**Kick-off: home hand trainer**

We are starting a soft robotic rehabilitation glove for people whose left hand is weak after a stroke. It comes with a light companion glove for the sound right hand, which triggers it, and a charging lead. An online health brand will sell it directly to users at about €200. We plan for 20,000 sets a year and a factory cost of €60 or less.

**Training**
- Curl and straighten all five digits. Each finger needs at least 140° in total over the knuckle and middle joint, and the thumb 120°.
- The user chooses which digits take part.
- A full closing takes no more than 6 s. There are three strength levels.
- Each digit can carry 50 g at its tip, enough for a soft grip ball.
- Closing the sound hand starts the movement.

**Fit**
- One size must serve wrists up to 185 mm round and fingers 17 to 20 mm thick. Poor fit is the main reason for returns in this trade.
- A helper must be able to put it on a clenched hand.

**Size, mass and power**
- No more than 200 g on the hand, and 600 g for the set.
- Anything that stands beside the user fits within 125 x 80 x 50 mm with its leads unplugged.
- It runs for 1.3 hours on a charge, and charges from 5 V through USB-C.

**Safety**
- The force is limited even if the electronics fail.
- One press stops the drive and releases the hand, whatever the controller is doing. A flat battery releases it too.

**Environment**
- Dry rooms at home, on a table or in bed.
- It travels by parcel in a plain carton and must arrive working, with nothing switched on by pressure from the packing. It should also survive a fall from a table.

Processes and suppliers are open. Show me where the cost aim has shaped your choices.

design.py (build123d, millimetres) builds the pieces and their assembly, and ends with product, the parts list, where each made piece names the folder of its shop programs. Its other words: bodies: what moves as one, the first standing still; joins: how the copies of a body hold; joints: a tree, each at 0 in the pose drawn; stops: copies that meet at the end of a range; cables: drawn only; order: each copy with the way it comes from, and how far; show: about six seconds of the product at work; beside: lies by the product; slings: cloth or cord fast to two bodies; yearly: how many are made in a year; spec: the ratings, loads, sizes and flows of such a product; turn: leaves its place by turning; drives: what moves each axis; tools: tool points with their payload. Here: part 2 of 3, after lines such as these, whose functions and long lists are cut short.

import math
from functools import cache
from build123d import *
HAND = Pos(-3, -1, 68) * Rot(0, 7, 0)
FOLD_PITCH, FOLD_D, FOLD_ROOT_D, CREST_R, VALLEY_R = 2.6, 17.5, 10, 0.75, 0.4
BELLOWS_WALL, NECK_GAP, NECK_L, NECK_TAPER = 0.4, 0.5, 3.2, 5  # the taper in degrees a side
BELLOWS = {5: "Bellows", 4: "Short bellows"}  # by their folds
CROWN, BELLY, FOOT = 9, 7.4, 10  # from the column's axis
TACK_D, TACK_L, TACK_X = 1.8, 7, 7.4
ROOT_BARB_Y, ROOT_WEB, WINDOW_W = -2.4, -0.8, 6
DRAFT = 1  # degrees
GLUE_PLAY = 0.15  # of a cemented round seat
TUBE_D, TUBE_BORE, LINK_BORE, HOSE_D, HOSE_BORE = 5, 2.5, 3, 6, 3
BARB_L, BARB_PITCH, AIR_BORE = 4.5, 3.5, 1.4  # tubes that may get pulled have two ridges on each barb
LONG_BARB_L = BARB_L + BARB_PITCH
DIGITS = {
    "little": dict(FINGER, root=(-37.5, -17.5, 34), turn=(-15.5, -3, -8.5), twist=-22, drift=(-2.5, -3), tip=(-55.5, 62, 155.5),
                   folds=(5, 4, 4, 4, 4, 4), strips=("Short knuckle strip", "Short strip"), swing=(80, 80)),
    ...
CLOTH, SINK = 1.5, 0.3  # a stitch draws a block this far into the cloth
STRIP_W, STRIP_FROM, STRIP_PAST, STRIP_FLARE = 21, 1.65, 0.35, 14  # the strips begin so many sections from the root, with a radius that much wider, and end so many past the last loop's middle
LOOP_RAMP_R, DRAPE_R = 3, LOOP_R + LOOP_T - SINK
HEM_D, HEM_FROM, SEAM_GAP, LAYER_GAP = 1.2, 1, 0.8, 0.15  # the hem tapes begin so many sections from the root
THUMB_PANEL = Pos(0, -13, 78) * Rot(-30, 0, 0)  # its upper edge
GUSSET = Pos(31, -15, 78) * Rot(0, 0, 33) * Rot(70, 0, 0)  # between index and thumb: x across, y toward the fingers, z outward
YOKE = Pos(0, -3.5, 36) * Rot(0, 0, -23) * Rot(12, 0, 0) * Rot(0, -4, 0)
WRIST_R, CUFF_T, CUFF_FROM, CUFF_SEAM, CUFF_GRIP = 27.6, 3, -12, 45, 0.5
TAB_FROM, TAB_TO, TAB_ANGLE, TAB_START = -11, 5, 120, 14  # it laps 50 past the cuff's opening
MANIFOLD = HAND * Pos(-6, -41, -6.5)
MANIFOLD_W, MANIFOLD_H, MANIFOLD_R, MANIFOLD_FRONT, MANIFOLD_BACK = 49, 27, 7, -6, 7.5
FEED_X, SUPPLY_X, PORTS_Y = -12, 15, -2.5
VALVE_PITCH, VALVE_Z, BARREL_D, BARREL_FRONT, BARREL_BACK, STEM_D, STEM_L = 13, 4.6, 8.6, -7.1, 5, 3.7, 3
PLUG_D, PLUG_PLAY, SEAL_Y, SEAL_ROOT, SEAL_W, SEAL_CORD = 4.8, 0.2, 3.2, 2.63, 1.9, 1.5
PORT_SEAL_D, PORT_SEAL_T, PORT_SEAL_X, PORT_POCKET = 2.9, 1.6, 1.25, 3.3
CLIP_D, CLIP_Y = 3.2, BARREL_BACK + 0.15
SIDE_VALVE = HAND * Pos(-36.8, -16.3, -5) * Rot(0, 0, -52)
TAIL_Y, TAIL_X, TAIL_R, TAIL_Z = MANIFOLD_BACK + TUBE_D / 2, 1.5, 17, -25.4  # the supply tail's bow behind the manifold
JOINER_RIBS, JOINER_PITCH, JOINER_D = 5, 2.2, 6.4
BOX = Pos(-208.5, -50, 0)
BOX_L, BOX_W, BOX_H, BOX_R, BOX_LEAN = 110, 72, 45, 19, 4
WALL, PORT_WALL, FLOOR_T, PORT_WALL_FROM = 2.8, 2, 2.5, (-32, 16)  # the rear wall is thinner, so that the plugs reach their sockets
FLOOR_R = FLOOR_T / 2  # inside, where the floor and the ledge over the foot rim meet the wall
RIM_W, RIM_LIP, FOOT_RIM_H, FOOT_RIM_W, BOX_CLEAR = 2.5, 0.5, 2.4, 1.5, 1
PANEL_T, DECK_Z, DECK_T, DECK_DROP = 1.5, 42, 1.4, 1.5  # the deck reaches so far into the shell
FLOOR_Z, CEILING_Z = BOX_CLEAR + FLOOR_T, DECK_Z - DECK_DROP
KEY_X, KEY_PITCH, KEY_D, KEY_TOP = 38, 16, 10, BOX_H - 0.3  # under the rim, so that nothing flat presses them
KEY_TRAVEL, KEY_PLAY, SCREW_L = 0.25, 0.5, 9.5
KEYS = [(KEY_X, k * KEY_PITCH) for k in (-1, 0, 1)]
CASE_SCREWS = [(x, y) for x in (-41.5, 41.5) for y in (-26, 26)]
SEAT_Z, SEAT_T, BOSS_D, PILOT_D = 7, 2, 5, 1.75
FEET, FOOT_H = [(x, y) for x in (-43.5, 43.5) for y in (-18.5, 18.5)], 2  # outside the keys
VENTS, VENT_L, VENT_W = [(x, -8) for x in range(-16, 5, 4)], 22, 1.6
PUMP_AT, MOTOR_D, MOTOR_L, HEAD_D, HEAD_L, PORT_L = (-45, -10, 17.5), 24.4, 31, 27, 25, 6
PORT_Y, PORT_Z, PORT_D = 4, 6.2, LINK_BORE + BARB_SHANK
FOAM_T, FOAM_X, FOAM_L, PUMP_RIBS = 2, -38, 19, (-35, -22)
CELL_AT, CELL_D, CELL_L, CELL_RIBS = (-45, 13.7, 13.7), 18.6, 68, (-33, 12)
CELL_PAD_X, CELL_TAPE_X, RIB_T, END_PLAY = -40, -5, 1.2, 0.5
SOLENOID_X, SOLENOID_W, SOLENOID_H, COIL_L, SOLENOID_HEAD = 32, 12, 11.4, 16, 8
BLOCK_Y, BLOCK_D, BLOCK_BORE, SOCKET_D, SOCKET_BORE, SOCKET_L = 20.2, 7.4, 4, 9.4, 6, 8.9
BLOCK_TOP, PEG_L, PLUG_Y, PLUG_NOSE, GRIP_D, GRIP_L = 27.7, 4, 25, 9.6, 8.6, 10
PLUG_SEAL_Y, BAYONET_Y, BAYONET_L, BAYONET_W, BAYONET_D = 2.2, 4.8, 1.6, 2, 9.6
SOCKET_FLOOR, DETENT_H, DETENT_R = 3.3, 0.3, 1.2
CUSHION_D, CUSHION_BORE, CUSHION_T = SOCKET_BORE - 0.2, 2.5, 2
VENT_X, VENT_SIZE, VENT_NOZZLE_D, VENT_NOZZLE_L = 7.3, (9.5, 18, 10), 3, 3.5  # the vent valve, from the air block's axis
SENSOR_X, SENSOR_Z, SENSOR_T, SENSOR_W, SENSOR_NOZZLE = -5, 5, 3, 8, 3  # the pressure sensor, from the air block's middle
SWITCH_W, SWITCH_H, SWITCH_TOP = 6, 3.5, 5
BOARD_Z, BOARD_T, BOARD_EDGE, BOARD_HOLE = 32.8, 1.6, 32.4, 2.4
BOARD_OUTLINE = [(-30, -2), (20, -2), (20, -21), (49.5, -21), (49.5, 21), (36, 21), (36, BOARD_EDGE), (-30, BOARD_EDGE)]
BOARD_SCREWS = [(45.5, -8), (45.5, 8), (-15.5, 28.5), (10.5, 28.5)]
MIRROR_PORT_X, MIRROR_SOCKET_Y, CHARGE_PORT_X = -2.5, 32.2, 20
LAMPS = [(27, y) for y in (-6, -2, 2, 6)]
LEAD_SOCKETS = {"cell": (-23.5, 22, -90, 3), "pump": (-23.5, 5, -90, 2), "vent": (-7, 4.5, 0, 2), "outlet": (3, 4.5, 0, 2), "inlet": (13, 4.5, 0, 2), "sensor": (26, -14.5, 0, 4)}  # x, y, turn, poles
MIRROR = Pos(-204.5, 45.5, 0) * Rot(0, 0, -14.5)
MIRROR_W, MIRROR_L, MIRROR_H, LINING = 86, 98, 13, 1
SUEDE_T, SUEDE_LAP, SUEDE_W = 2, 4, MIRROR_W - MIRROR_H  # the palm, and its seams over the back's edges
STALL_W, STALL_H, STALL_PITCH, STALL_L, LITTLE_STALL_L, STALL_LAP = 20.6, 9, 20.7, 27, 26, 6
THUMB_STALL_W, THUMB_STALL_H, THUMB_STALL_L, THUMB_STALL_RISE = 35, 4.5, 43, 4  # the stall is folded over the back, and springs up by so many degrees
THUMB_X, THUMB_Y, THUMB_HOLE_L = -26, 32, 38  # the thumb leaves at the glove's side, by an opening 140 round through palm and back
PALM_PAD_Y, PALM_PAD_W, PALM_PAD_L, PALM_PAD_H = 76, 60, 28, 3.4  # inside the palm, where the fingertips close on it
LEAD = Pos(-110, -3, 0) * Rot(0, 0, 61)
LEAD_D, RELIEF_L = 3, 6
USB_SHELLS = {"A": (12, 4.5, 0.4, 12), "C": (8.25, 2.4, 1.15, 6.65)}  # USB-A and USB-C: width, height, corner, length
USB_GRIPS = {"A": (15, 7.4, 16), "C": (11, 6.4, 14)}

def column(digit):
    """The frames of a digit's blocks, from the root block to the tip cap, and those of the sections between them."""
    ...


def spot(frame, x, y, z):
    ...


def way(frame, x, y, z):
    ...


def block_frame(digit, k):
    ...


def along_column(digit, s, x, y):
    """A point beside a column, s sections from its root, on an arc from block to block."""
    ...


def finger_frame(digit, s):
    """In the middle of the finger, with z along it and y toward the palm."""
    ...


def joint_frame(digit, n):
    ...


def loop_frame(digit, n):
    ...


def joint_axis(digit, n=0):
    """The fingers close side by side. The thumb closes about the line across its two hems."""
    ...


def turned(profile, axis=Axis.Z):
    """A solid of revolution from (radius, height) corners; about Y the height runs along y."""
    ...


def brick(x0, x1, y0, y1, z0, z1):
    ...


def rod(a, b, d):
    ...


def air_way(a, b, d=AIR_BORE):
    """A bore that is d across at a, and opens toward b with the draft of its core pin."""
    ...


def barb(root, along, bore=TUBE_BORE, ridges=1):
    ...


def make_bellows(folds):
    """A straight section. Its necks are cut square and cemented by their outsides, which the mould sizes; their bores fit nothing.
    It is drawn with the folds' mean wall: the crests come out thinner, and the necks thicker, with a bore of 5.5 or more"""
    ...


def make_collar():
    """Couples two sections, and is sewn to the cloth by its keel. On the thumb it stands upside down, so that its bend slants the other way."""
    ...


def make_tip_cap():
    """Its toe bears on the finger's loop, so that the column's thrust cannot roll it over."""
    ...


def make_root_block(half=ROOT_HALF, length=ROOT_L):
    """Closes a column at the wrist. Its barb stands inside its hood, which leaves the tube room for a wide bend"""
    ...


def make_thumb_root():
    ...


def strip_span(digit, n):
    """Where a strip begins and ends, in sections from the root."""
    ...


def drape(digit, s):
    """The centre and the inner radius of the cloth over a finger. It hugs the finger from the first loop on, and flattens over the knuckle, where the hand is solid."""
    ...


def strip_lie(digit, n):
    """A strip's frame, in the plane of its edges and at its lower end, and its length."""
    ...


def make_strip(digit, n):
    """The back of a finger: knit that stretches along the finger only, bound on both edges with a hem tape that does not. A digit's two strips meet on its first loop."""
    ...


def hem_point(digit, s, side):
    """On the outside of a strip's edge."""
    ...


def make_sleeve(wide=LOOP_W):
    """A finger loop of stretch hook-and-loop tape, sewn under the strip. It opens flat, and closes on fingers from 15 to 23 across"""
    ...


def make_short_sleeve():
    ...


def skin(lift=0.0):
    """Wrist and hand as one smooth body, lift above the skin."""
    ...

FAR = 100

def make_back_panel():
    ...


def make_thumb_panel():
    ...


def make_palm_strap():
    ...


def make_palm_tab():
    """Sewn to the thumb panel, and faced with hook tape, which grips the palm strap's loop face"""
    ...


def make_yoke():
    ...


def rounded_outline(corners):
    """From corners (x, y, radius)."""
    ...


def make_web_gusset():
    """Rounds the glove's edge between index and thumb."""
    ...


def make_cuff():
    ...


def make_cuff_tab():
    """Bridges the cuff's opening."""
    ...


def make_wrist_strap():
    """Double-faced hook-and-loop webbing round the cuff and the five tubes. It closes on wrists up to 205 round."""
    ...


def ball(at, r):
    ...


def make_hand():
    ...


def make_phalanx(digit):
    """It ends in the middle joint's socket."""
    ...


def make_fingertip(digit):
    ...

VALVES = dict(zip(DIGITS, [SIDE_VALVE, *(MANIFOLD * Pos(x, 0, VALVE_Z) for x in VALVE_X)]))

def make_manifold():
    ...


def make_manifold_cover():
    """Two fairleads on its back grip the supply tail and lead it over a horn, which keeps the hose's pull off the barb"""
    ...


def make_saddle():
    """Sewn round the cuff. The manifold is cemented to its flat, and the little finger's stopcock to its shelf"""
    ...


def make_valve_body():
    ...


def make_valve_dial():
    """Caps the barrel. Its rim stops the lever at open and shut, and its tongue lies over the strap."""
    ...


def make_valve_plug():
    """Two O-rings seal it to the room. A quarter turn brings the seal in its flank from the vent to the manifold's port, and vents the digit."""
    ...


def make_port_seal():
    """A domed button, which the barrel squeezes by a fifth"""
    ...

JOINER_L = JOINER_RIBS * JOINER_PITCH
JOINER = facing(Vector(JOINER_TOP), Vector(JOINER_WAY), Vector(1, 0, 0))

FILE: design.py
def make_hose_joiner():
    profile = [(0, 0)]
    for k in range(JOINER_RIBS):
        z = k * JOINER_PITCH
        profile += [(2.3, z), (2.3, z + 0.5), (JOINER_D / 2, z + 0.65), (JOINER_D / 2, z + JOINER_PITCH - 0.65), (2.3, z + JOINER_PITCH - 0.5)]
    with BuildPart() as part:
        add(turned(profile + [(2.3, JOINER_L), (0, JOINER_L)]))
        add([barb((0, 0, 0), (0, 0, -1), ridges=2), barb((0, 0, JOINER_L), (0, 0, 1), HOSE_BORE, ridges=2)])
        add([air_way((0, 0, JOINER_L / 2), (0, 0, z)) for z in (-LONG_BARB_L, JOINER_L + LONG_BARB_L)], mode=Mode.SUBTRACT)
    return part.part


def bend_radii(points):
    """The widest arc that fits each corner."""
    runs = [b - a for a, b in zip(points, points[1:])]
    turns = [0, *(math.tan(math.radians(a.get_angle(b)) / 2) for a, b in zip(runs, runs[1:])), 0]
    room = [(run.length - 0.1) / (a + b) for run, a, b in zip(runs, turns, turns[1:])]
    return [(min(a, b, 60), turn) for a, b, turn in zip(room, room[1:], turns[1:])]


def tube_corners(start, corners, end, leads, tip):
    """Each end is a frame at a barb's root, with z toward its tip; leads: from each tip to the first corner."""
    return [spot(start, 0, 0, tip), spot(start, 0, 0, tip + leads[0]), *map(Vector, corners), spot(end, 0, 0, tip + leads[1]), spot(end, 0, 0, tip)]


def hose(start, corners, end, leads, tip=LONG_BARB_L, d=TUBE_D, bore=TUBE_BORE):
    points, edges, here = tube_corners(start, corners, end, leads, tip), [], spot(start, 0, 0, 0.2)
    for before, corner, after, (radius, turn) in zip(points, points[1:], points[2:], bend_radii(points)):
        a, b = (corner + (p - corner).normalized() * radius * turn for p in (before, after))
        edges += [Edge.make_line(here, a), Edge.make_tangent_arc(a, corner - before, b)]
        here = b
    with BuildPart() as part:
        with BuildSketch(Plane(start * Pos(0, 0, 0.2))):
            Circle(d / 2)
            Circle(bore / 2, mode=Mode.SUBTRACT)
        sweep(path=Wire(edges + [Edge.make_line(here, spot(end, 0, 0, 0.2))]))
    return part.part


DOWN = Rot(180, 0, 0)


def points_in(frame, *points):
    return [spot(frame, *p) for p in points]


def make_finger_tube(digit):
    corners, leads = (points_in(HAND, (24, -24, 21.5)), (17.4, 16.3)) if digit == "thumb" else ([], (7, 7) if digit == "little" else (9.3, 9))
    return hose(VALVES[digit] * Pos(0, 0, VALVE_Z), corners, block_frame(digit, 0) * Pos(0, ROOT_BARB_Y, ROOT_WEB) * DOWN, leads, BARB_L)


def make_feed_tube():
    corners = points_in(HAND, (-22.7, -4.3, -65))
    return hose(MANIFOLD * Pos(FEED_X, PORTS_Y, -MANIFOLD_H) * DOWN, corners, SIDE_VALVE * Pos(0, 0, -VALVE_Z - STEM_L) * DOWN, (24.6, 23.5))


def make_supply_tail():
    """Its loop under the manifold is bent to R 6.4, and all else to R 15 or more."""
    corners = points_in(MANIFOLD, (TAIL_X + TAIL_R, TAIL_Y, -MANIFOLD_H - LONG_BARB_L - 6.6), *[(TAIL_X + side * TAIL_R, TAIL_Y, TAIL_Z + TAIL_R) for side in (1, -1)], (TAIL_X - TAIL_R, TAIL_Y, -28.2))
    return hose(MANIFOLD * Pos(SUPPLY_X, PORTS_Y, -MANIFOLD_H) * DOWN, corners, JOINER * DOWN, (6.6, 3.9))


PLUG = BOX * Pos(SOLENOID_X, PLUG_Y, PUMP_AT[2])
HOSE_RUN = [(-55.2, 0.5), (-127, 160), (-220, 192), (-268, 84), (-335, 140), (-378, 96), (-298, -4), (-222, 22)]


def make_hose():
    corners, drop = [(x, y, HOSE_D / 2) for x, y in HOSE_RUN], spot(JOINER, 0, 0, JOINER_L + LONG_BARB_L).Z - HOSE_D / 2
    return hose(JOINER * Pos(0, 0, JOINER_L), corners, PLUG * Pos(0, PLUG_NOSE + GRIP_L, 0) * Rot(-90, 0, 0), (drop / -way(JOINER, 0, 0, 1).Z, 17.5), d=HOSE_D, bore=HOSE_BORE)


def make_o_ring(bore):
    with BuildPart() as part:
        Torus((bore + SEAL_CORD) / 2, SEAL_CORD / 2)
    return part.part


def make_clip():
    with BuildPart() as part:
        with BuildSketch():
            Circle(3.5)
            Circle(CLIP_D / 2, mode=Mode.SUBTRACT)
            Polygon((0, -1.3), (4, -1.5), (4, 1.5), (0, 1.3), align=None, mode=Mode.SUBTRACT)
        extrude(amount=0.6)
    return part.part


# ---------------------------------------------------------------- pump box

FOOT_RIM_TOP = BOX_CLEAR + FOOT_RIM_H
BOARD_TOP = BOARD_Z + BOARD_T
PORTS = {"outlet": (PUMP_AT[1] + PORT_Y, PUMP_AT[2] + PORT_Z), "inlet": (PUMP_AT[1] - PORT_Y, PUMP_AT[2] - PORT_Z)}
HEAD_X = PUMP_AT[0] + MOTOR_L + HEAD_L
MIRROR_PORT_Z, CHARGE_PORT_Z = BOARD_Z - 3.7, BOARD_TOP + 1.6


def box_face(inset, z):
    with BuildSketch(Plane.XY.offset(z)) as face:
        RectangleRounded(BOX_L - 2 * inset, BOX_W - 2 * inset, BOX_R - inset)
    return face.sketch


def wall_inset(z):
    return RIM_LIP + (DECK_Z - z) * math.tan(math.radians(BOX_LEAN))


def box_slice(inset, z0, z1):
    """The box's leaning form between two heights, inset from the outside of its wall."""
    return extrude(box_face(wall_inset(z0) + inset, z0), amount=z1 - z0, taper=-BOX_LEAN)


def box_hollow(inset, z0, z1):
    """The same form, rounded at its foot."""
    with BuildPart() as part:
        add(box_slice(inset, z0, z1))
        fillet(part.faces().sort_by(Axis.Z)[0].edges(), FLOOR_R)
    return part.part


def post(x, y, z0, z1, d, draft=DRAFT):
    """d across at z0, and narrowing toward z1."""
    length = abs(z1 - z0)
    return Solid.make_cone(d / 2, d / 2 - length * math.tan(math.radians(draft)), length, Plane((x, y, z0), z_dir=(0, 0, z1 - z0)))


def rib(x, y, wide, long, z0, z1):
    with BuildPart() as part:
        with BuildSketch(Plane.XY.offset(z0)):
            with Locations((x, y)):
                Rectangle(wide, long)
        extrude(amount=abs(z1 - z0), dir=(0, 0, z1 - z0), taper=0.6)
    return part.part


def along_x(at, d):
    return rod((-BOX_L, *at[1:]), (BOX_L, *at[1:]), d)


def socket_cradle(root):
    """Holds the air block's socket and ties it to the rear wall, where the bayonet has its seat, its stop and the bead that one lug clicks over"""
    x, z, seat = SOLENOID_X, PUMP_AT[2], PLUG_Y + BAYONET_Y + BAYONET_L
    cradle = rib(x, PLUG_Y + 1.5, 13.4, 2.2, root, z) - rod((x, 0, z), (x, BOX_W, z), SOCKET_D + GLUE_PLAY)
    ties = [rib(x + side * 6, seat - 1.5, 1.4, 6, root, z) for side in (-1, 1)]
    crown = (x + 4.2, seat + DETENT_R - DETENT_H, z - BAYONET_W / 2 - 0.85)
    bead = [rod((*crown[:2], root), crown, 2 * DETENT_R), ball(crown, DETENT_R)]
    return [cradle, *ties, *bead, rib(x, seat + 1.9, 13, 4, root, z + 6.5), rib(x - 4.6, seat, 2.8, 3, root, z - BAYONET_W / 2 - 0.05)]


def buttress(x0, x1, y, top):
    """An end stop that stands edgeways to the blow of a fall."""
    return rib((x0 + x1) / 2, y, abs(x1 - x0), RIB_T + 0.2, FLOOR_Z - 0.5, top)


def shell_room():
    """What the shell holds, less its cradles and seats"""
    step, root = FOOT_RIM_TOP + FLOOR_T, FLOOR_Z - 0.5
    inlet_y, inlet_z = PORTS["inlet"]
    with BuildPart() as part:
        add(box_hollow(PORT_WALL, step, DECK_Z))
        add(rib(*[edge + BOX_L / 2 for edge in PORT_WALL_FROM], BOX_L, BOX_L, DECK_Z, step), mode=Mode.INTERSECT)
        add([box_hollow(WALL, step, DECK_Z), box_hollow(WALL + FOOT_RIM_W, FLOOR_Z, step)])
        fittings = [rib(x, PUMP_AT[1], RIB_T + 0.2, 25, root, 12) - along_x(PUMP_AT, MOTOR_D + 2 * FOAM_T - 1) for x in PUMP_RIBS]
        fittings += [rib(x, CELL_AT[1], RIB_T + 0.2, 19, root, 10) - along_x(CELL_AT, CELL_D + 0.3) for x in CELL_RIBS]
        fittings += [buttress(-BOX_L / 2, PUMP_AT[0] - END_PLAY, PUMP_AT[1] + y, 16) for y in (-6, 6)]
        fittings += [buttress(HEAD_X + END_PLAY, HEAD_X + 14.3, PUMP_AT[1] + y, 16) for y in (-9, 3)]
        fittings += [buttress(-BOX_L / 2, CELL_AT[0] - END_PLAY, CELL_AT[1], 10), buttress(CELL_AT[0] + CELL_L + END_PLAY, SOLENOID_X + 4, CELL_AT[1], 8.4)]
        fittings += [rib(SOLENOID_X + VENT_X + VENT_SIZE[0] / 2, y, 8, RIB_T + 0.2, root, PUMP_AT[2] - VENT_SIZE[2] / 2) for y in (8, 16)]
        fittings += [rib(SOLENOID_X, inlet_y + y, SOLENOID_W + 1, RIB_T, root, inlet_z - SOLENOID_H / 2) for y in (7, 17)]
        fittings += [rib(SOLENOID_X + side * (SOLENOID_W / 2 + 0.85), inlet_y + 12, RIB_T + 0.2, 12, root, 13) for side in (-1, 1)]
        fittings += [post(SOLENOID_X, BLOCK_Y, root, FLOOR_Z + PEG_L - 0.5, BLOCK_BORE - GLUE_PLAY)]
        fittings += [post(x, y, root, SEAT_Z, 7.8) for x, y in CASE_SCREWS]
        add(fittings + socket_cradle(root), mode=Mode.SUBTRACT)
    return part.part


def shell_ports(reach=12):
    """Openings in the rear wall for the air plug, the mirror glove's USB-A plug and a USB-C plug"""
    with BuildPart() as part:
        with BuildSketch(Plane.XZ.offset(-BOX_W / 2 + 6)):
            with Locations((SOLENOID_X, PUMP_AT[2])):
                Circle(3.3)
                RectangleRounded(BAYONET_W + 0.6, BAYONET_D + 1, 0.4)
            with Locations((MIRROR_PORT_X, MIRROR_PORT_Z)):
                RectangleRounded(13.2, 5.8, 0.6)
            with Locations((CHARGE_PORT_X, CHARGE_PORT_Z)):
                RectangleRounded(12.6, 7, 2.5)
        extrude(amount=reach, dir=(0, 1, 0))
    return part.part


def make_shell():
    with BuildPart() as part:
        add([box_slice(0, FOOT_RIM_TOP, DECK_Z), box_slice(FOOT_RIM_W, BOX_CLEAR, FOOT_RIM_TOP)])
        add([shell_room(), shell_ports()], mode=Mode.SUBTRACT)
        for x, y in CASE_SCREWS:
            add([post(x, y, BOX_CLEAR, SEAT_Z - SEAT_T, 5), rod((x, y, 0), (x, y, SEAT_Z), 2.5)], mode=Mode.SUBTRACT)
        with BuildSketch(Plane.XY.offset(BOX_CLEAR)):
            with Locations(*VENTS):
                SlotOverall(VENT_L, VENT_W, rotation=90)
        extrude(amount=FLOOR_T, taper=DRAFT, mode=Mode.SUBTRACT)
        with BuildSketch(Plane.XY.offset(BOX_CLEAR)):
            with Locations(*FEET):
                Circle(4.2)
        extrude(amount=FOOT_H - BOX_CLEAR, mode=Mode.SUBTRACT)
    return part.part


def make_foot_rim():
    with BuildPart() as part:
        add(box_slice(-0.3, BOX_CLEAR, FOOT_RIM_TOP))
        fillet(part.edges().group_by(Axis.Z)[0], 0.7)
        add(box_slice(FOOT_RIM_W - GLUE_PLAY, BOX_CLEAR, FOOT_RIM_TOP), mode=Mode.SUBTRACT)
    return part.part


def lid_hollows():
    """The panel's recess, and the cores of the long posts, which the panel hides."""
    top = DECK_Z + DECK_T
    with BuildPart() as part:
        extrude(box_face(RIM_W, top), amount=BOX_H - top)
        add([post(x, y, top, SEAT_Z + 10.5, 3.4, 0.6) for x, y in CASE_SCREWS])
        add(post(CELL_PAD_X, CELL_AT[1], top, CELL_AT[2] + CELL_D / 2 + 3.6, 3.6, 0.6))
    return part.part


def make_lid():
    with BuildPart() as part:
        extrude(box_face(0, DECK_Z), amount=BOX_H - DECK_Z, taper=DRAFT)
        fillet(part.edges().group_by(Axis.Z)[-1], 1)
        extrude(box_face(RIM_LIP + WALL + 0.3, DECK_Z), amount=DECK_DROP, dir=(0, 0, -1))
        skirt = box_face(RIM_LIP + WALL + 0.3, CEILING_Z) - box_face(RIM_LIP + WALL + 1.5, CEILING_Z)
        extrude(skirt, amount=1, dir=(0, 0, -1))
        add(brick(CHARGE_PORT_X - 7, CHARGE_PORT_X + 7, 0, BOX_W, 0, CEILING_Z), mode=Mode.SUBTRACT)
        add([post(x, y, DECK_Z, SEAT_Z, BOSS_D + 0.4, 0.6) for x, y in CASE_SCREWS])
        add([post(x, y, DECK_Z, BOARD_TOP, BOSS_D) for x, y in BOARD_SCREWS])
        add(post(CELL_PAD_X, CELL_AT[1], DECK_Z, CELL_AT[2] + CELL_D / 2 + 2.1, 6))
        add(rib(PUMP_RIBS[0], PUMP_AT[1], RIB_T + 0.2, 13, DECK_Z, PUMP_AT[2] + 11) - along_x(PUMP_AT, MOTOR_D + 2 * FOAM_T - 1))
        add(lid_hollows(), mode=Mode.SUBTRACT)
        for (x, y), z, deep in [(p, SEAT_Z, 8.8) for p in CASE_SCREWS] + [(p, BOARD_TOP, 8.5) for p in BOARD_SCREWS]:
            add(Pos(x, y, z) * turned([(0, 0), (1.2, 0), (PILOT_D / 2 + 0.05, 0.5), (PILOT_D / 2 - 0.04, deep), (0, deep)]), mode=Mode.SUBTRACT)
        with BuildSketch(Plane.XY.offset(CEILING_Z)):
            with Locations(*KEYS):
                Circle(KEY_D / 2 + 0.15)
            with Locations(*LAMPS):
                Circle(1.1)
        extrude(amount=DECK_DROP + DECK_T, mode=Mode.SUBTRACT)
    return part.part


PANEL_INSET, PANEL_HOLE = RIM_W + 0.3, KEY_D + 1


def make_top_panel():
    """Smoked and glossy; the four lamps shine through it."""
    with BuildPart() as part:
        extrude(box_face(PANEL_INSET, 0), amount=PANEL_T)
        with Locations(*KEYS):
            Hole(PANEL_HOLE / 2)
    return part.part


def make_key():
    """Rests on its switch, with its flange clear of the lid."""
    r, tip, top, flange = KEY_D / 2, BOARD_TOP + SWITCH_TOP, KEY_TOP, CEILING_Z - KEY_PLAY
    profile = [(0, tip), (1.2, tip), (1.3, top - 1.5), (r - 1.2, top - 1.5), (r - 1.15, flange - 1), (r + 1, flange - 1), (r + 1, flange), (r, flange),
               (r - 0.04, top - 0.3), (r - 0.3, top), (r - 0.9, top), (r - 1.3, top - 0.25), (0, top - 0.25)]
    return turned([(x, z - tip) for x, z in profile])


def make_key_switch():
    with BuildPart() as part:
        Box(SWITCH_W, SWITCH_W, SWITCH_H, align=(Align.CENTER, Align.CENTER, Align.MIN))
        add(rod((0, 0, SWITCH_H - 1.5 - KEY_TRAVEL), (0, 0, SWITCH_H), 3.6), mode=Mode.SUBTRACT)
    return part.part


def make_switch_plunger():
    return turned([(0, SWITCH_H - 1.5), (1.75, SWITCH_H - 1.5), (1.75, SWITCH_TOP), (0, SWITCH_TOP)])


def make_board():
    with BuildPart() as part:
        with BuildSketch() as outline:
            Polygon(*BOARD_OUTLINE, align=None)
            fillet(outline.vertices(), 1)
            with Locations(*BOARD_SCREWS):
                Circle(BOARD_HOLE / 2, mode=Mode.SUBTRACT)
            with Locations(*[(MIRROR_PORT_X + side * 6.57, MIRROR_SOCKET_Y - 10.3) for side in (-1, 1)]):  # the lugs of the USB-A socket
                Circle(1.15, mode=Mode.SUBTRACT)
        extrude(amount=BOARD_T)
    return part.part


def make_lead_socket(poles=2):
    """JST PH, side entry; the mouth looks toward -y."""
    half = poles + 0.95
    with BuildPart() as part:
        add(brick(-half, half, -6.25, 1.35, 0, 4.8))
        add([brick(0.5 - half, half - 0.5, -6.25, -1.2, 0.6, 4.2), brick(-1, 1, -6.25, -2.5, 4, 4.8)], mode=Mode.SUBTRACT)
    return part.part


def make_lead_plug(poles=2):
    half = poles + 0.47
    with BuildPart() as part:
        add([brick(-half, half, -8, -1.2, 0.62, 4.18), brick(-0.9, 0.9, -8, -3, 4, 4.7), brick(-half - 0.4, half + 0.4, -8, -7.2, 0.62, 4.7)])
    return part.part


def make_mirror_socket():
    """USB-A receptacle; its mouth lies at y = 0."""
    with BuildPart() as part:
        add(brick(-6.6, 6.6, -14, 0, 0, 6.6))
        add(brick(-6.02, 6.02, -8.8, 0, 1.43, 5.97), mode=Mode.SUBTRACT)
        add([rod((x - 1, -4, z), (x + 1, -4, z), 1.2) for x in (-3, 3) for z in (1, 6.4)])  # the springs that grip the plug
        add(brick(-6.6, 6.6, -14, 0, 0, 6.6), mode=Mode.INTERSECT)
    return part.part


def make_usb_grip(kind="A"):
    """The shell points to -y from the origin, and the lead leaves toward +y."""
    wide, high, long = USB_GRIPS[kind]
    with BuildPart() as part:
        with BuildSketch(Plane.XZ):
            RectangleRounded(wide, high, 2.4)
        extrude(amount=-long)
        fillet(part.edges().group_by(Axis.Y)[-1], 1)
        add(turned([(0, long), (2.4, long), (2, long + RELIEF_L), (0, long + RELIEF_L)], Axis.Y))
    return part.part


def make_usb_shell(kind="A"):
    wide, high, corner, long = USB_SHELLS[kind]
    with BuildPart() as part:
        with BuildSketch(Plane.XZ):
            RectangleRounded(wide, high, corner)
            RectangleRounded(wide - 0.8, high - 0.8, max(corner - 0.4, 0.1), mode=Mode.SUBTRACT)
        extrude(amount=long)
    return part.part


def make_pump():
    head = MOTOR_L + HEAD_L
    with BuildPart() as part:
        add([rod((0, 0, 0), (MOTOR_L, 0, 0), MOTOR_D), rod((MOTOR_L, 0, 0), (head, 0, 0), HEAD_D), rod((-1.5, 0, 0), (0, 0, 0), 6.4)])
        add([brick(-2.5, 0, y - 0.2, y + 0.2, 3, 5) for y in (-7.5, 7.5)])  # solder tags
        for x in (MOTOR_L + 12, MOTOR_L + 17, MOTOR_L + 20):  # seams of crank case, diaphragm plate and valve plate
            add(rod((x, 0, 0), (x + 0.5, 0, 0), HEAD_D + 1) - along_x((0, 0, 0), HEAD_D - 0.8), mode=Mode.SUBTRACT)
        for side in (-1, 1):
            add(barb((head + PORT_L - BARB_L, side * PORT_Y, side * PORT_Z), (1, 0, 0), LINK_BORE))
            add(rod((head, side * PORT_Y, side * PORT_Z), (head + 1, side * PORT_Y, side * PORT_Z), PORT_D))
            add(rod((head - 4, side * PORT_Y, side * PORT_Z), (head + PORT_L, side * PORT_Y, side * PORT_Z), AIR_BORE), mode=Mode.SUBTRACT)
    return part.part


FOAM_SLEEVE = (MOTOR_D / 2, FOAM_T, FOAM_L, 357)


def make_pump_foam():
    radius, thick, long, angle = FOAM_SLEEVE
    with BuildPart() as part:
        with BuildSketch(Plane.XZ):
            Polygon((radius, 0), (radius + thick, 0), (radius + thick, long), (radius, long), align=None)
        revolve(axis=Axis.Z, revolution_arc=angle)
    return part.part


def make_solenoid():
    """Three ports: the common one at the side, the normally shut one on the head, the normally open one behind the coil. Drawn energised."""
    w, h, head = SOLENOID_W / 2, SOLENOID_H / 2, SOLENOID_HEAD / 2
    rear = -head - COIL_L
    with BuildPart() as part:
        add(brick(-w, w, rear, head, -h, h))
        add(brick(-w, w, rear + 1, -head - 1, 1 - h, h - 1), mode=Mode.SUBTRACT)
        add(rod((0, rear, 0), (0, -head, 0), SOLENOID_H - 2.4))
        add([barb(root, along, LINK_BORE) for root, along in (((0, head, 0), (0, 1, 0)), ((0, rear, 0), (0, -1, 0)), ((-w, 0, 0), (-1, 0, 0)))])
        add([rod(a, b, AIR_BORE) for a, b in (((0, -1, 0), (0, FAR, 0)), ((0, 0, 0), (-FAR, 0, 0)), ((0, rear, 0), (0, -FAR, 0)))], mode=Mode.SUBTRACT)
    return part.part


def make_vent_valve():
    """Open without current, and rated for the pump's full pressure and suction."""
    (wide, long, high), head = VENT_SIZE, 2.6
    with BuildPart() as part:
        add(brick(0, wide, head - long, head, -high / 2, high / 2))
        add(brick(0, wide, head + 1 - long, -head - 1, 1 - high / 2, high / 2 - 1), mode=Mode.SUBTRACT)
        add([rod((wide / 2, head - long, 0), (wide / 2, -head, 0), high - 2.4), rod((0, 0, 0), (-VENT_NOZZLE_L, 0, 0), VENT_NOZZLE_D)])
        add(rod((wide / 2, 0, 0), (-VENT_NOZZLE_L, 0, 0), AIR_BORE), mode=Mode.SUBTRACT)
    return part.part


def make_pressure_sensor():
    """Calibrated, on its own carrier and lead, with its nozzle toward +x"""
    with BuildPart() as part:
        Box(SENSOR_T, SENSOR_W, SENSOR_W, align=(Align.MAX, Align.CENTER, Align.CENTER))
        add(rod((0, 0, 0), (SENSOR_NOZZLE, 0, 0), SENSOR_NOZZLE))
        add(rod((-1, 0, 0), (SENSOR_NOZZLE, 0, 0), 1), mode=Mode.SUBTRACT)
    return part.part


SOLENOIDS = {"outlet": Pos(SOLENOID_X, *PORTS["outlet"]), "inlet": Pos(SOLENOID_X, *PORTS["inlet"]) * Rot(180, 0, 0)}
SOLENOID_TAPE, CELL_PAD, CELL_TAPE = (SOLENOID_W - 1, 14, 2 * PORT_Z - SOLENOID_H), (9, 9, 3), (28, 8, 1.5)


def make_pad(wide, long, thick):
    with BuildPart() as part:
        Box(wide, long, thick, align=(Align.CENTER, Align.CENTER, Align.MIN))
    return part.part


def make_link_tube(length):
    with BuildPart() as part:
        with BuildSketch():
            Circle(TUBE_D / 2)
            Circle(LINK_BORE / 2, mode=Mode.SUBTRACT)
        extrude(amount=length)
    return part.part


def block_bores():
    """The air block's hollows, by the side from which each is open."""
    foot, top = FLOOR_Z - PUMP_AT[2], BLOCK_TOP - PUMP_AT[2]
    r = SOCKET_BORE / 2
    return {"+Z": [post(0, 0, top, -PORT_Z - 1.5, BLOCK_BORE, 0.6)], "-Z": [post(0, 0, foot, foot + PEG_L, BLOCK_BORE)],
            "-Y": [rod((0, 0, z), (0, -BLOCK_D / 2 - BARB_L, z), AIR_BORE) for z in (-PORT_Z, PORT_Z)],
            "+Y": [turned([(0, 0), (1.2, 0), (1.2, SOCKET_FLOOR), (r, SOCKET_FLOOR), (r, SOCKET_L - 0.6), (r + 0.4, SOCKET_L), (0, SOCKET_L)], Axis.Y)]}


def make_air_block():
    """Joins both solenoids, the relief valve, the vent valve, the pressure sensor and the hose's socket"""
    with BuildPart() as part:
        add(rod((0, 0, FLOOR_Z - PUMP_AT[2]), (0, 0, BLOCK_TOP - PUMP_AT[2]), BLOCK_D))
        add(turned([(0, 0), (2.8, 0), (2.8, 1.5), (SOCKET_D / 2, 2.5), (SOCKET_D / 2, SOCKET_L), (0, SOCKET_L)], Axis.Y))
        add([Rot(0, 90, 0) * post(0, 0, 0, VENT_X, VENT_NOZZLE_D + 2.8), Pos(0, 0, SENSOR_Z) * Rot(0, 90, 0) * post(0, 0, 0, SENSOR_X, SENSOR_NOZZLE + 2.8)])
        add([barb((0, -BLOCK_D / 2, z), (0, -1, 0), LINK_BORE) for z in (-PORT_Z, PORT_Z)])
        add([bore for side in block_bores().values() for bore in side], mode=Mode.SUBTRACT)
        add([air_way((0, 0, 0), (VENT_X, 0, 0)), air_way((VENT_X - VENT_NOZZLE_L - 0.2, 0, 0), (VENT_X, 0, 0), VENT_NOZZLE_D + GLUE_PLAY)], mode=Mode.SUBTRACT)
        add(air_way((0, 0, SENSOR_Z), (SENSOR_X, 0, SENSOR_Z), SENSOR_NOZZLE + GLUE_PLAY / 2), mode=Mode.SUBTRACT)
    return part.part


def make_relief_valve():
    with BuildPart() as part:
        add([turned([(0, 0), (3.2, 0), (3.2, 3), (2.4, 3), (2.4, 4), (0, 4)]), post(0, 0, 0, -3, BLOCK_BORE, 0.6)])
        add([rod((0, 0, -3), (0, 0, 1), 2), rod((0, 0, 3), (0, 0, 4), 2)], mode=Mode.SUBTRACT)
    return part.part

def make_hose_plug():
    """A quarter turn locks its two lugs behind the shell's wall. A foam cushion under its nose springs it over the detent"""
    r, root, seat, end = SOCKET_BORE / 2 - 0.1, 1.85, PLUG_SEAL_Y - SEAL_W / 2, PLUG_NOSE + GRIP_L
    profile = [(0, 0), (r - 0.35, 0), (r, 0.4), (r, seat), (root, seat), (root, seat + SEAL_W), (r, seat + SEAL_W), (r, PLUG_NOSE)]
    for k in range(3):
        y = PLUG_NOSE + 3.5 * k
        profile += [(GRIP_D / 2, y), (GRIP_D / 2, y + 2.2), (GRIP_D / 2 - 0.8, y + 2.6), (GRIP_D / 2 - 0.8, y + 3)]
    with BuildPart() as part:
        add(turned(profile + [(0, end)], Axis.Y))
        add([barb((0, end, 0), (0, 1, 0), HOSE_BORE, ridges=2), brick(-BAYONET_D / 2, BAYONET_D / 2, BAYONET_Y, BAYONET_Y + BAYONET_L, -BAYONET_W / 2, BAYONET_W / 2)])
        add([air_way((0, PLUG_NOSE, 0), (0, y, 0), 1.8) for y in (0, end + LONG_BARB_L)], mode=Mode.SUBTRACT)
    return part.part


def make_plug_cushion():
    """The bayonet's spring: a washer of firm microcellular polyurethane, stuck to the socket's floor. It seals nothing, and is drawn at its free thickness"""
    with BuildPart() as part:
        with BuildSketch():
            Circle(CUSHION_D / 2)
            Circle(CUSHION_BORE / 2, mode=Mode.SUBTRACT)
        extrude(amount=CUSHION_T)
    return part.part


def make_cell():
    with BuildPart() as part:
        add(rod((0, 0, 0), (CELL_L, 0, 0), CELL_D))
        fillet(part.edges().filter_by(GeomType.CIRCLE), 0.6)
    return part.part


def make_screw(length=SCREW_L):
    with BuildPart() as part:
        add(turned([(0, -length), (0.2, -length), (1.1, 1.75 - length), (1.1, 0), (2.1, 0), (2.1, 1.05), (1.4, 1.8), (0, 1.8)]))
        add([brick(-1.1, 1.1, -0.25, 0.25, 0.8, 2), brick(-0.25, 0.25, -1.1, 1.1, 0.8, 2)], mode=Mode.SUBTRACT)
    return part.part


def make_rubber_foot():
    return turned([(0, -FOOT_H), (3.35, -FOOT_H), (4, 0), (0, 0)])


# ---------------------------------------------------------------- mirror glove and charging lead

def palm_outline():
    x, low, high = SUEDE_W / 2, THUMB_Y - THUMB_HOLE_L / 2, THUMB_Y + THUMB_HOLE_L / 2
    return [(-x, 0, 0), (x, 0, 0), (x, MIRROR_L, 0), (-x, MIRROR_L, 0), (-x, high, 0), (THUMB_X, high, 1), (THUMB_X, low, 1), (-x, low, 0)]


def make_mirror_palm():
    with BuildPart() as part:
        extrude(rounded_outline(palm_outline()), amount=SUEDE_T, dir=(0, 0, 1))
    return part.part


KNITS = {  # width, height, length, and the gap between the edges
    "back": (MIRROR_W, MIRROR_H, MIRROR_L, SUEDE_W - 2 * SUEDE_LAP),
    "finger": (STALL_W, STALL_H, STALL_L, SEAM_GAP),
    "little": (STALL_W, STALL_H, LITTLE_STALL_L, SEAM_GAP),
    "thumb": (THUMB_STALL_W, THUMB_STALL_H, THUMB_STALL_L, SEAM_GAP),
}


def make_stall(kind):
    wide, high, long, gap = KNITS[kind]
    with BuildPart() as part:
        with BuildSketch(Plane.XZ):
            SlotOverall(wide, high)
            SlotOverall(wide - 2 * LINING, high - 2 * LINING, mode=Mode.SUBTRACT)
            Rectangle(gap, high, align=(Align.CENTER, Align.MAX), mode=Mode.SUBTRACT)
        extrude(amount=-long)
    return part.part


def make_mirror_back():
    """Reaches round both sides of the hand to the palm, but for the thumb's opening."""
    with BuildPart() as part:
        add(make_stall("back"))
        add(brick(-FAR, THUMB_X, THUMB_Y - THUMB_HOLE_L / 2, THUMB_Y + THUMB_HOLE_L / 2, -FAR, FAR), mode=Mode.SUBTRACT)
    return part.part


def thumb_gusset_last(inset):
    with BuildPart() as part:
        with BuildSketch(Plane.XY.offset(-2)):
            RectangleRounded(MIRROR_H + THUMB_STALL_H - 2 * inset, THUMB_HOLE_L - 2 * inset, 4.5 - inset)
        extrude(amount=MIRROR_W / 2 + THUMB_X + 2 - inset)
        fillet(part.edges().group_by(Axis.Z)[-1], 4 - inset)
    return part.part


def make_thumb_gusset():
    """Covers the ball of the thumb. It is sewn into the opening at the glove's side, and the stall to its mouth"""
    with BuildPart() as part:
        add(brick(-FAR, FAR, -FAR, FAR, 0, FAR))
        add(thumb_gusset_last(0), mode=Mode.INTERSECT)
        add(thumb_gusset_last(LINING), mode=Mode.SUBTRACT)
    return part.part


def pad_last(inset):
    with BuildPart() as part:
        with BuildSketch(Plane.XY.offset(-2)):
            with Locations((-10, 0)):
                RectangleRounded(PALM_PAD_W + 20 - 2 * inset, PALM_PAD_L - 2 * inset, 7 - inset)
        extrude(amount=PALM_PAD_H + 2 - inset)
        fillet(part.edges().group_by(Axis.Z)[-1], PALM_PAD_H - 0.2 - inset)
    return part.part


def make_palm_pad():
    """A pocket over the palm switch, open at the end where its lead leaves."""
    with BuildPart() as part:
        add(brick(-PALM_PAD_W / 2, FAR, -FAR, FAR, 0, FAR))
        add(pad_last(0), mode=Mode.INTERSECT)
        add(pad_last(LINING), mode=Mode.SUBTRACT)
    return part.part


def make_lead_tie():
    with BuildPart() as part:
        with BuildSketch(Plane.YZ):
            Circle(5.3)
            Circle(4.7, mode=Mode.SUBTRACT)
        extrude(amount=1.2, both=True)
    return part.part


# ---------------------------------------------------------------- where each copy stands

JOINTS = [(digit, n) for digit in DIGITS for n in (0, 1)]


def column_places():
    """(role, digit, n): (piece, place) for all that lies along the digits. Blocks and sections count from the root; joint n moves the bone, the loop and the strip of that number."""
    out = {}
    for digit, d in DIGITS.items():
        (blocks, sections), thumb = column(digit), digit == "thumb"
        out["block", digit, 0] = ("Thumb root" if thumb else "Root block", block_frame(digit, 0))
        for k, (folds, section, block) in enumerate(zip(d["folds"], sections, blocks[1:])):
            out["bellows", digit, k] = (BELLOWS[folds], section)
            out["block", digit, k + 1] = ("Collar", block * Rot(0, 180 * thumb, 0)) if k + 1 < len(sections) else ("Tip cap", block)
        for n in (0, 1):
            out["strip", digit, n] = (d["strips"][n], strip_lie(digit, n)[0])
            out["loop", digit, n] = ("Short sleeve" if thumb else "Sleeve", loop_frame(digit, n))
            out["bone", digit, n] = (f"{digit.title()} {'tip' if n else 'phalanx'}", joint_frame(digit, n))
    return out


COLUMNS = column_places()


def places(piece):
    return [at for name, at in COLUMNS.values() if name == piece]


def copy_of(*key):
    piece = COLUMNS[key][0]
    return f"{piece}-{[k for k, (name, _) in COLUMNS.items() if name == piece].index(key) + 1}"


ALONG_X, ALONG_Y = Rot(0, 90, 0), Rot(-90, 0, 0)
ON_BOARD = BOX * Pos(0, 0, BOARD_TOP)
SOCKETS = {name: ON_BOARD * Pos(x, y) * Rot(0, 0, turn) for name, (x, y, turn, _) in LEAD_SOCKETS.items()}
LOADS = ["pump", "outlet", "inlet", "vent"]
MIRROR_SOCKET = BOX * Pos(MIRROR_PORT_X, MIRROR_SOCKET_Y, BOARD_Z) * Rot(0, 180, 0)
MIRROR_PLUG = MIRROR_SOCKET * Pos(0, 3.3, 3.7)
STALL_ROW = MIRROR * Pos(0, MIRROR_L - STALL_LAP, LINING + SUEDE_T + STALL_H / 2)
THUMB_SEAM = MIRROR * Pos(THUMB_X, THUMB_Y, MIRROR_H)
PALM_SWITCH = MIRROR * Pos(0, PALM_PAD_Y, LINING + SUEDE_T) * Rot(0, 0, 180)
LEAD_A, LEAD_C = LEAD * Pos(21, 15.5, 3.7) * Rot(0, 0, 96), LEAD * Pos(27.5, -4, 3.2) * Rot(0, 0, 86)
BLOCK = BOX * Pos(SOLENOID_X, BLOCK_Y, PUMP_AT[2])
LINKS = {"outlet": PORTS["outlet"][0] + SOLENOID_HEAD / 2 + 0.2, "inlet": PORTS["inlet"][0] + SOLENOID_HEAD / 2 + COIL_L + 0.2}
LINK_END = BLOCK_Y - BLOCK_D / 2 - 0.2

if __name__ == "__main__":
    collar, tip_cap, root_block, sleeve, short_sleeve = make_collar(), make_tip_cap(), make_root_block(), make_sleeve(), make_short_sleeve()
    bellows, short_bellows = make_bellows(5), make_bellows(4)
    knuckle_strip, tip_strip = make_strip("middle", 0), make_strip("middle", 1)
    valve_body, valve_dial, valve_plug, valve_seal, clip = make_valve_body(), make_valve_dial(), make_valve_plug(), make_o_ring(2.5), make_clip()
    port_seal, plug_seal, screw, rubber_foot, stall = make_port_seal(), make_o_ring(3.5), make_screw(), make_rubber_foot(), make_stall("finger")
    key, key_switch, plunger, solenoid = make_key(), make_key_switch(), make_switch_plunger(), make_solenoid()
    lead_socket, lead_plug, pump_tube = make_lead_socket(), make_lead_plug(), make_link_tube(SOLENOID_X - SOLENOID_W / 2 - HEAD_X - 0.4)
    assembly = Compound(children=[
        HAND * make_hand(),  # Display hand-1
        places("Little phalanx")[0] * make_phalanx("little"),  # Little phalanx-1
        places("Ring phalanx")[0] * make_phalanx("ring"),  # Ring phalanx-1
        places("Middle phalanx")[0] * make_phalanx("middle"),  # Middle phalanx-1
        places("Index phalanx")[0] * make_phalanx("index"),  # Index phalanx-1
        places("Thumb phalanx")[0] * make_phalanx("thumb"),  # Thumb phalanx-1
        places("Little tip")[0] * make_fingertip("little"),  # Little tip-1
        places("Ring tip")[0] * make_fingertip("ring"),  # Ring tip-1
        places("Middle tip")[0] * make_fingertip("middle"),  # Middle tip-1
        places("Index tip")[0] * make_fingertip("index"),  # Index tip-1
        places("Thumb tip")[0] * make_fingertip("thumb"),  # Thumb tip-1
        HAND * make_back_panel(),  # Back panel-1
        HAND * THUMB_PANEL * make_thumb_panel(),  # Thumb panel-1
        HAND * GUSSET * make_web_gusset(),  # Web gusset-1
        HAND * make_palm_strap(),  # Palm strap-1
        HAND * make_palm_tab(),  # Palm tab-1
        HAND * YOKE * make_yoke(),  # Yoke-1
        HAND * Rot(0, 0, CUFF_SEAM) * make_cuff(),  # Cuff-1
        HAND * Rot(0, 0, TAB_START) * make_cuff_tab(),  # Cuff tab-1
        HAND * make_wrist_strap(),  # Wrist strap-1
        *[at * knuckle_strip for at in places("Knuckle strip")],  # Knuckle strip
        *[at * tip_strip for at in places("Tip strip")],  # Tip strip
        places("Short knuckle strip")[0] * make_strip("little", 0),  # Short knuckle strip-1
        places("Short strip")[0] * make_strip("little", 1),  # Short strip-1
        places("Thumb knuckle strip")[0] * make_strip("thumb", 0),  # Thumb knuckle strip-1
        places("Thumb strip")[0] * make_strip("thumb", 1),  # Thumb strip-1
        *[at * sleeve for at in places("Sleeve")],  # Sleeve
        *[at * short_sleeve for at in places("Short sleeve")],  # Short sleeve
        *[at * root_block for at in places("Root block")],  # Root block
        places("Thumb root")[0] * make_thumb_root(),  # Thumb root-1
        *[at * collar for at in places("Collar")],  # Collar
        *[at * tip_cap for at in places("Tip cap")],  # Tip cap
        *[at * bellows for at in places("Bellows")],  # Bellows
        *[at * short_bellows for at in places("Short bellows")],  # Short bellows
        MANIFOLD * make_manifold(),  # Manifold-1
        MANIFOLD * make_manifold_cover(),  # Manifold cover-1
        HAND * make_saddle(),  # Saddle-1
        *[at * valve_body for at in VALVES.values()],  # Valve body
        *[at * valve_dial for at in VALVES.values()],  # Valve dial
        *[at * valve_plug for at in VALVES.values()],  # Valve plug
        *[at * Pos(0, y, 0) * ALONG_Y * valve_seal for at in VALVES.values() for y in (-SEAL_Y, SEAL_Y)],  # Valve seal
        *[at * Pos(-PORT_SEAL_X, 0, 0) * Rot(0, -90, 0) * port_seal for at in VALVES.values()],  # Port seal
        *[at * Pos(0, CLIP_Y, 0) * ALONG_Y * Rot(0, 0, 90) * clip for at in VALVES.values()],  # Valve clip
        Pos() * make_finger_tube("little"),  # Little tube-1
        Pos() * make_finger_tube("ring"),  # Ring tube-1
        Pos() * make_finger_tube("middle"),  # Middle tube-1
        Pos() * make_finger_tube("index"),  # Index tube-1
        Pos() * make_finger_tube("thumb"),  # Thumb tube-1
        Pos() * make_feed_tube(),  # Feed tube-1
        Pos() * make_supply_tail(),  # Supply tail-1
        JOINER * make_hose_joiner(),  # Hose joiner-1
        Pos() * make_hose(),  # Hose-1
        PLUG * make_hose_plug(),  # Hose plug-1
        PLUG * Pos(0, PLUG_SEAL_Y, 0) * ALONG_Y * plug_seal,  # Plug seal-1
        BLOCK * Pos(0, SOCKET_FLOOR, 0) * ALONG_Y * make_plug_cushion(),  # Plug cushion-1
        BOX * make_shell(),  # Shell-1
        BOX * make_foot_rim(),  # Foot rim-1
        BOX * make_lid(),  # Lid-1
        BOX * Pos(0, 0, DECK_Z + DECK_T) * make_top_panel(),  # Top panel-1
        *[ON_BOARD * Pos(x, y, SWITCH_TOP) * key for x, y in KEYS],  # Key
        *[ON_BOARD * Pos(x, y) * key_switch for x, y in KEYS],  # Key switch
        *[ON_BOARD * Pos(x, y) * plunger for x, y in KEYS],  # Switch plunger
        BOX * Pos(0, 0, BOARD_Z) * make_board(),  # Board-1
        *[SOCKETS[name] * lead_socket for name in LOADS],  # Lead socket
        *[SOCKETS[name] * lead_plug for name in LOADS],  # Lead plug
        SOCKETS["cell"] * make_lead_socket(3),  # Cell socket-1
        SOCKETS["cell"] * make_lead_plug(3),  # Cell plug-1
        SOCKETS["sensor"] * make_lead_socket(4),  # Sensor socket-1
        SOCKETS["sensor"] * make_lead_plug(4),  # Sensor plug-1
        MIRROR_SOCKET * make_mirror_socket(),  # Mirror socket-1
        BOX * Pos(*PUMP_AT) * make_pump(),  # Pump-1
        BOX * Pos(FOAM_X, *PUMP_AT[1:]) * ALONG_X * Rot(0, 0, 100) * make_pump_foam(),  # Pump foam-1
        *[BOX * at * solenoid for at in SOLENOIDS.values()],  # Solenoid
        BOX * Pos(SOLENOID_X, PUMP_AT[1], PORTS["inlet"][1] + SOLENOID_H / 2) * make_pad(*SOLENOID_TAPE),  # Solenoid tape-1
        *[BOX * Pos(HEAD_X + 0.2, y, z) * ALONG_X * pump_tube for y, z in PORTS.values()],  # Pump tube
        BOX * Pos(SOLENOID_X, LINKS["outlet"], PORTS["outlet"][1]) * ALONG_Y * make_link_tube(LINK_END - LINKS["outlet"]),  # Pressure tube-1
        BOX * Pos(SOLENOID_X, LINKS["inlet"], PORTS["inlet"][1]) * ALONG_Y * make_link_tube(LINK_END - LINKS["inlet"]),  # Suction tube-1
        BLOCK * make_air_block(),  # Air block-1
        BOX * Pos(SOLENOID_X, BLOCK_Y, BLOCK_TOP) * make_relief_valve(),  # Relief valve-1
        BLOCK * Pos(VENT_X, 0, 0) * make_vent_valve(),  # Vent valve-1
        BLOCK * Pos(SENSOR_X, 0, SENSOR_Z) * make_pressure_sensor(),  # Pressure sensor-1
        BOX * Pos(*CELL_AT) * make_cell(),  # Cell-1
        BOX * Pos(CELL_PAD_X, CELL_AT[1], CELL_AT[2] + CELL_D / 2 - 0.2) * make_pad(*CELL_PAD),  # Cell pad-1
        BOX * Pos(CELL_TAPE_X, CELL_AT[1], FLOOR_Z) * make_pad(*CELL_TAPE),  # Cell tape-1
        *[BOX * Pos(x, y, SEAT_Z - SEAT_T) * DOWN * screw for x, y in CASE_SCREWS],  # Case screw
        *[BOX * Pos(x, y, BOARD_Z) * DOWN * screw for x, y in BOARD_SCREWS],  # Board screw
        *[BOX * Pos(x, y, FOOT_H) * rubber_foot for x, y in FEET],  # Rubber foot
        MIRROR * Pos(0, 0, LINING) * make_mirror_palm(),  # Mirror palm-1
        MIRROR * Pos(0, 0, MIRROR_H / 2) * make_mirror_back(),  # Mirror back-1
        *[STALL_ROW * Pos(k * STALL_PITCH, 0, 0) * stall for k in (-1.5, -0.5, 0.5)],  # Finger stall
        STALL_ROW * Pos(1.5 * STALL_PITCH, 0, 0) * make_stall("little"),  # Little stall-1
        THUMB_SEAM * Pos(0, 0, (THUMB_STALL_H - MIRROR_H) / 2) * Rot(0, -90, 0) * make_thumb_gusset(),  # Thumb gusset-1
        THUMB_SEAM * Rot(0, -THUMB_STALL_RISE, -90) * Pos(0, 0.1, THUMB_STALL_H / 2 - 0.1) * make_stall("thumb"),  # Thumb stall-1
        PALM_SWITCH * Pos(0, 0, -0.1) * make_palm_pad(),  # Palm pad-1
        PALM_SWITCH * make_pad(40, 16, 2.3),  # Palm switch-1
        MIRROR_PLUG * make_usb_grip("A"),  # Mirror plug-1
        MIRROR_PLUG * make_usb_shell("A"),  # Mirror plug shell-1
        LEAD_A * make_usb_grip("A"),  # Charger plug-1
        LEAD_A * make_usb_shell("A"),  # Charger plug shell-1
        LEAD_C * make_usb_grip("C"),  # Box plug-1
        LEAD_C * make_usb_shell("C"),  # Box plug shell-1
        LEAD * Pos(0, 0, 7) * make_lead_tie(),  # Lead tie-1
    ])


# ---------------------------------------------------------------- the product

BLUE, BLACK_CLOTH, GREY_CLOTH, BLACK, WHITE = "#12309c fabric", "#111113 fabric", "#2e2e32 fabric", "#111112 plastic", "#f0f0ee plastic"


def made(material, finish, *names, **more):
    return {name: {"folder": name.lower().replace(" ", "_"), "material": material, "finish": finish, **more} for name in names}


def bought(what, finish, grams, *names, **more):
    return {name: {"bought": what, "finish": finish, "grams": grams, **more} for name in names}


def plug(what, finish, grams, name):
    return {**bought(what, finish, grams, name), **bought(what, "brass", 0.4, f"{name} shell")}


def tubing(what, d, *names):
    return {name: {"bought": what, "finish": "black rubber", "material": "silicone", "tube": d} for name in names}


def numbers(name, count):
    return [f"{name}-{k + 1}" for k in range(count)]


def listed(vector):
    return [round(v, 3) for v in vector]


def at(frame, x=0, y=0, z=0):
    return listed(spot(frame, x, y, z))


def toward(frame, x, y, z):
    return listed(way(frame, x, y, z))


def put(names, frame=Pos(), side=(0, 0, 1), travel=30):
    return {"put": [names] if isinstance(names, str) else names, "from": toward(frame, *side), "travel": travel}


def laid(name, how="wound"):
    return {"put": [name], "in_place": how}


def link(digit, n):
    """The body that joint n of a digit moves."""
    return f"{digit} {n + 1}" if n >= 0 else "frame"


def mover(digit, s):
    """The body that lies s sections from a digit's root."""
    return link(digit, sum(s > joint for joint in DIGITS[digit]["joints"]) - 1)


def lead(d, finish, *points, body="frame"):
    """points: (frame, place, direction)"""
    return {"d": d, "finish": finish, "through": [[body, at(frame, *p), toward(frame, *along)] for frame, p, along in points]}


def tack(digit, k):
    """Where the thread from a keel's eyes is bar-tacked to the cloth. Its mate lies on the other side."""
    x = -TACK_X if digit == "thumb" else TACK_X
    if k < STRIP_FROM:
        frame, y = block_frame(digit, k), FOOT - TACK_D / 2
    else:
        (frame, r), x = drape(digit, k), x - DIGITS[digit]["roll"] / 10
        y = -math.sqrt((r + CLOTH) ** 2 - x**2)
    return lead(TACK_D, "#3c86d8 fabric", *[(frame, (x, y, z), (0, 0, 1)) for z in (-TACK_L / 2, TACK_L / 2)], body=mover(digit, k))


def thread(*points, d=HEM_D, finish=BLUE):
    """points: (body, place)"""
    places = [p for _, p in points]
    ways = [(b - a).normalized() for a, b in zip(places[:1] + places, places[1:] + places[-1:])]
    return {"d": d, "finish": finish, "through": [[body, listed(p), listed(along)] for (body, p), along in zip(points, ways)]}


def on_cloth(near):
    """The nearest point on the outside of the glove's panels."""
    return spot(HAND, *skin(CLOTH).faces().sort_by(SortBy.AREA)[-1].closest_points(spot(HAND.inverse(), *near))[0])


def hem(digit, side):
    """Polyester tape, which does not stretch, in the edge of both strips. It is sewn to both loops and, for 12 mm, to the back or thumb panel, and takes the column's thrust back there.
    It lies on the back of the hand and in the groove between two knuckles, and the cloth spreads its pull over the knuckle. Nothing passes between the fingers short of the webs."""
    d, end = DIGITS[digit], strip_span(digit, 1)[1]
    anchor = on_cloth(spot(finger_frame(digit, HEM_FROM), side * (STRIP_W / 2 - 1), -DRAPE_R, 0))
    stops = sorted([STRIP_FROM, *d["joints"], (d["joints"][0] + d["loops"][0]) / 2, *d["loops"], end])
    return thread(("frame", anchor), *[(mover(digit, s), hem_point(digit, s, side)) for s in stops])


def stitched(frame, *points, d=0.6):
    """A seam through points in a frame."""
    return thread(*[("frame", spot(frame, *p)) for p in points], d=d)


def wire(socket, pole, colour, *points):
    """From a pole of the plug in one of the board's sockets, through points in the box."""
    x = 2 * pole - LEAD_SOCKETS[socket][3] + 1
    return lead(1.1, f"{colour} plastic", (SOCKETS[socket], (x, -8, 2.4), (0, -1, 0)), *[(BOX, p, along) for p, along in points])


def curl(digits, share):
    return {link(digit, n): round(share * DIGITS[digit]["swing"][n] - DIGITS[digit]["rest"][n], 1) for digit, n in JOINTS if digit in digits}


DISPLAY_HAND = ("display hand with jointed fingers", "#dba58e plastic")
FINGERS, TUBES = list(DIGITS)[:4], [f"{digit.title()} tube" for digit in DIGITS]
PANEL_OF = {digit: "Thumb panel-1" if digit == "thumb" else "Back panel-1" for digit in DIGITS}
EFFECTIVE_AREA = math.pi / 4 * ((FOLD_D + FOLD_ROOT_D) / 2 - BELLOWS_WALL) ** 2


def torque_per_bar(digit, n):
    """The column's thrust about the line across the two hems at a joint, in N m."""
    s = DIGITS[digit]["joints"][n]
    arm = along_column(digit, s, 0, 0) - (hem_point(digit, s, -1) + hem_point(digit, s, 1)) / 2
    return EFFECTIVE_AREA * 0.1 * arm.cross(way(joint_frame(digit, n), 0, 0, 1)).dot(joint_axis(digit, n)) / 1000


bodies, joins, joints, slings, drives = {"frame": ["Display hand-1"]}, [], [], [], []
for digit, n in JOINTS:
    d, name, parent = DIGITS[digit], link(digit, n), link(digit, n - 1)
    band, loop, finger = (copy_of(role, digit, n) for role in ("strip", "loop", "bone"))
    folds, above = copy_of("bellows", digit, int(d["joints"][n])), copy_of("block", digit, int(d["joints"][n]) + 1)
    bodies[name] = [finger, loop, band]
    joins += [[band, loop, "sew"], [loop, finger, "clamp"], [band, copy_of("loop", digit, 0) if n else PANEL_OF[digit], "sew"]]
    slings.append([band, parent, name])  # the strip that the keels are sewn to stretches, and is never slack
    joints.append({"name": name, "type": "hinge", "on": parent, "moves": name, "at": at(joint_frame(digit, n)), "axis": listed(joint_axis(digit, n)),
                   "range": [-d["rest"][n], d["swing"][n] - d["rest"][n]], "flexes": folds})
    # The bellows push, and the two hem tapes pull back. Rated at 80 kPa, the top level, and peak at the relief valve's 100 kPa. A stroke takes 4.5 s.
    # These are the air's torques. The knuckle's stroke is shared by the sections from the first collar to the first loop, and the middle joint's by the eight folds between the loops.
    # At the closed end those open by 3.3 each, and of the air's 11.2 N still push with 7.2 N, which is 0.14 N m.
    # Opening, at -40 kPa, the air gives half as much. The ratings are for closing, and leave the folds' own spring out
    drives.append({"joint": name, "by": [folds, above], "rated": round(0.8 * torque_per_bar(digit, n), 2), "peak": round(torque_per_bar(digit, n), 2), "speed": round(d["swing"][n] / 4.5)})

column_steps = []
for digit, d in DIGITS.items():
    root = copy_of("block", digit, 0)
    steps = [{"put": [root]}]
    joins.append([root, "Thumb panel-1" if digit == "thumb" else "Yoke-1", "sew"])
    for k, frame in enumerate(column(digit)[1]):
        folds, below, above = copy_of("bellows", digit, k), copy_of("block", digit, k), copy_of("block", digit, k + 1)
        cloth = copy_of("strip", digit, int(k + 1 > d["loops"][0])) if k else "Yoke-1" if digit == "little" else PANEL_OF[digit]
        bodies[mover(digit, k)].append(folds)
        bodies[mover(digit, k + 1)].append(above)
        joins += [[folds, below, "glue"], [folds, above, "glue"], [above, cloth, "sew"]]
        steps += [put(folds, frame, travel=8), put(above, frame, travel=8)]
    column_steps.append({"group": f"{digit} column", "steps": steps})

stops, valve_steps = [], []
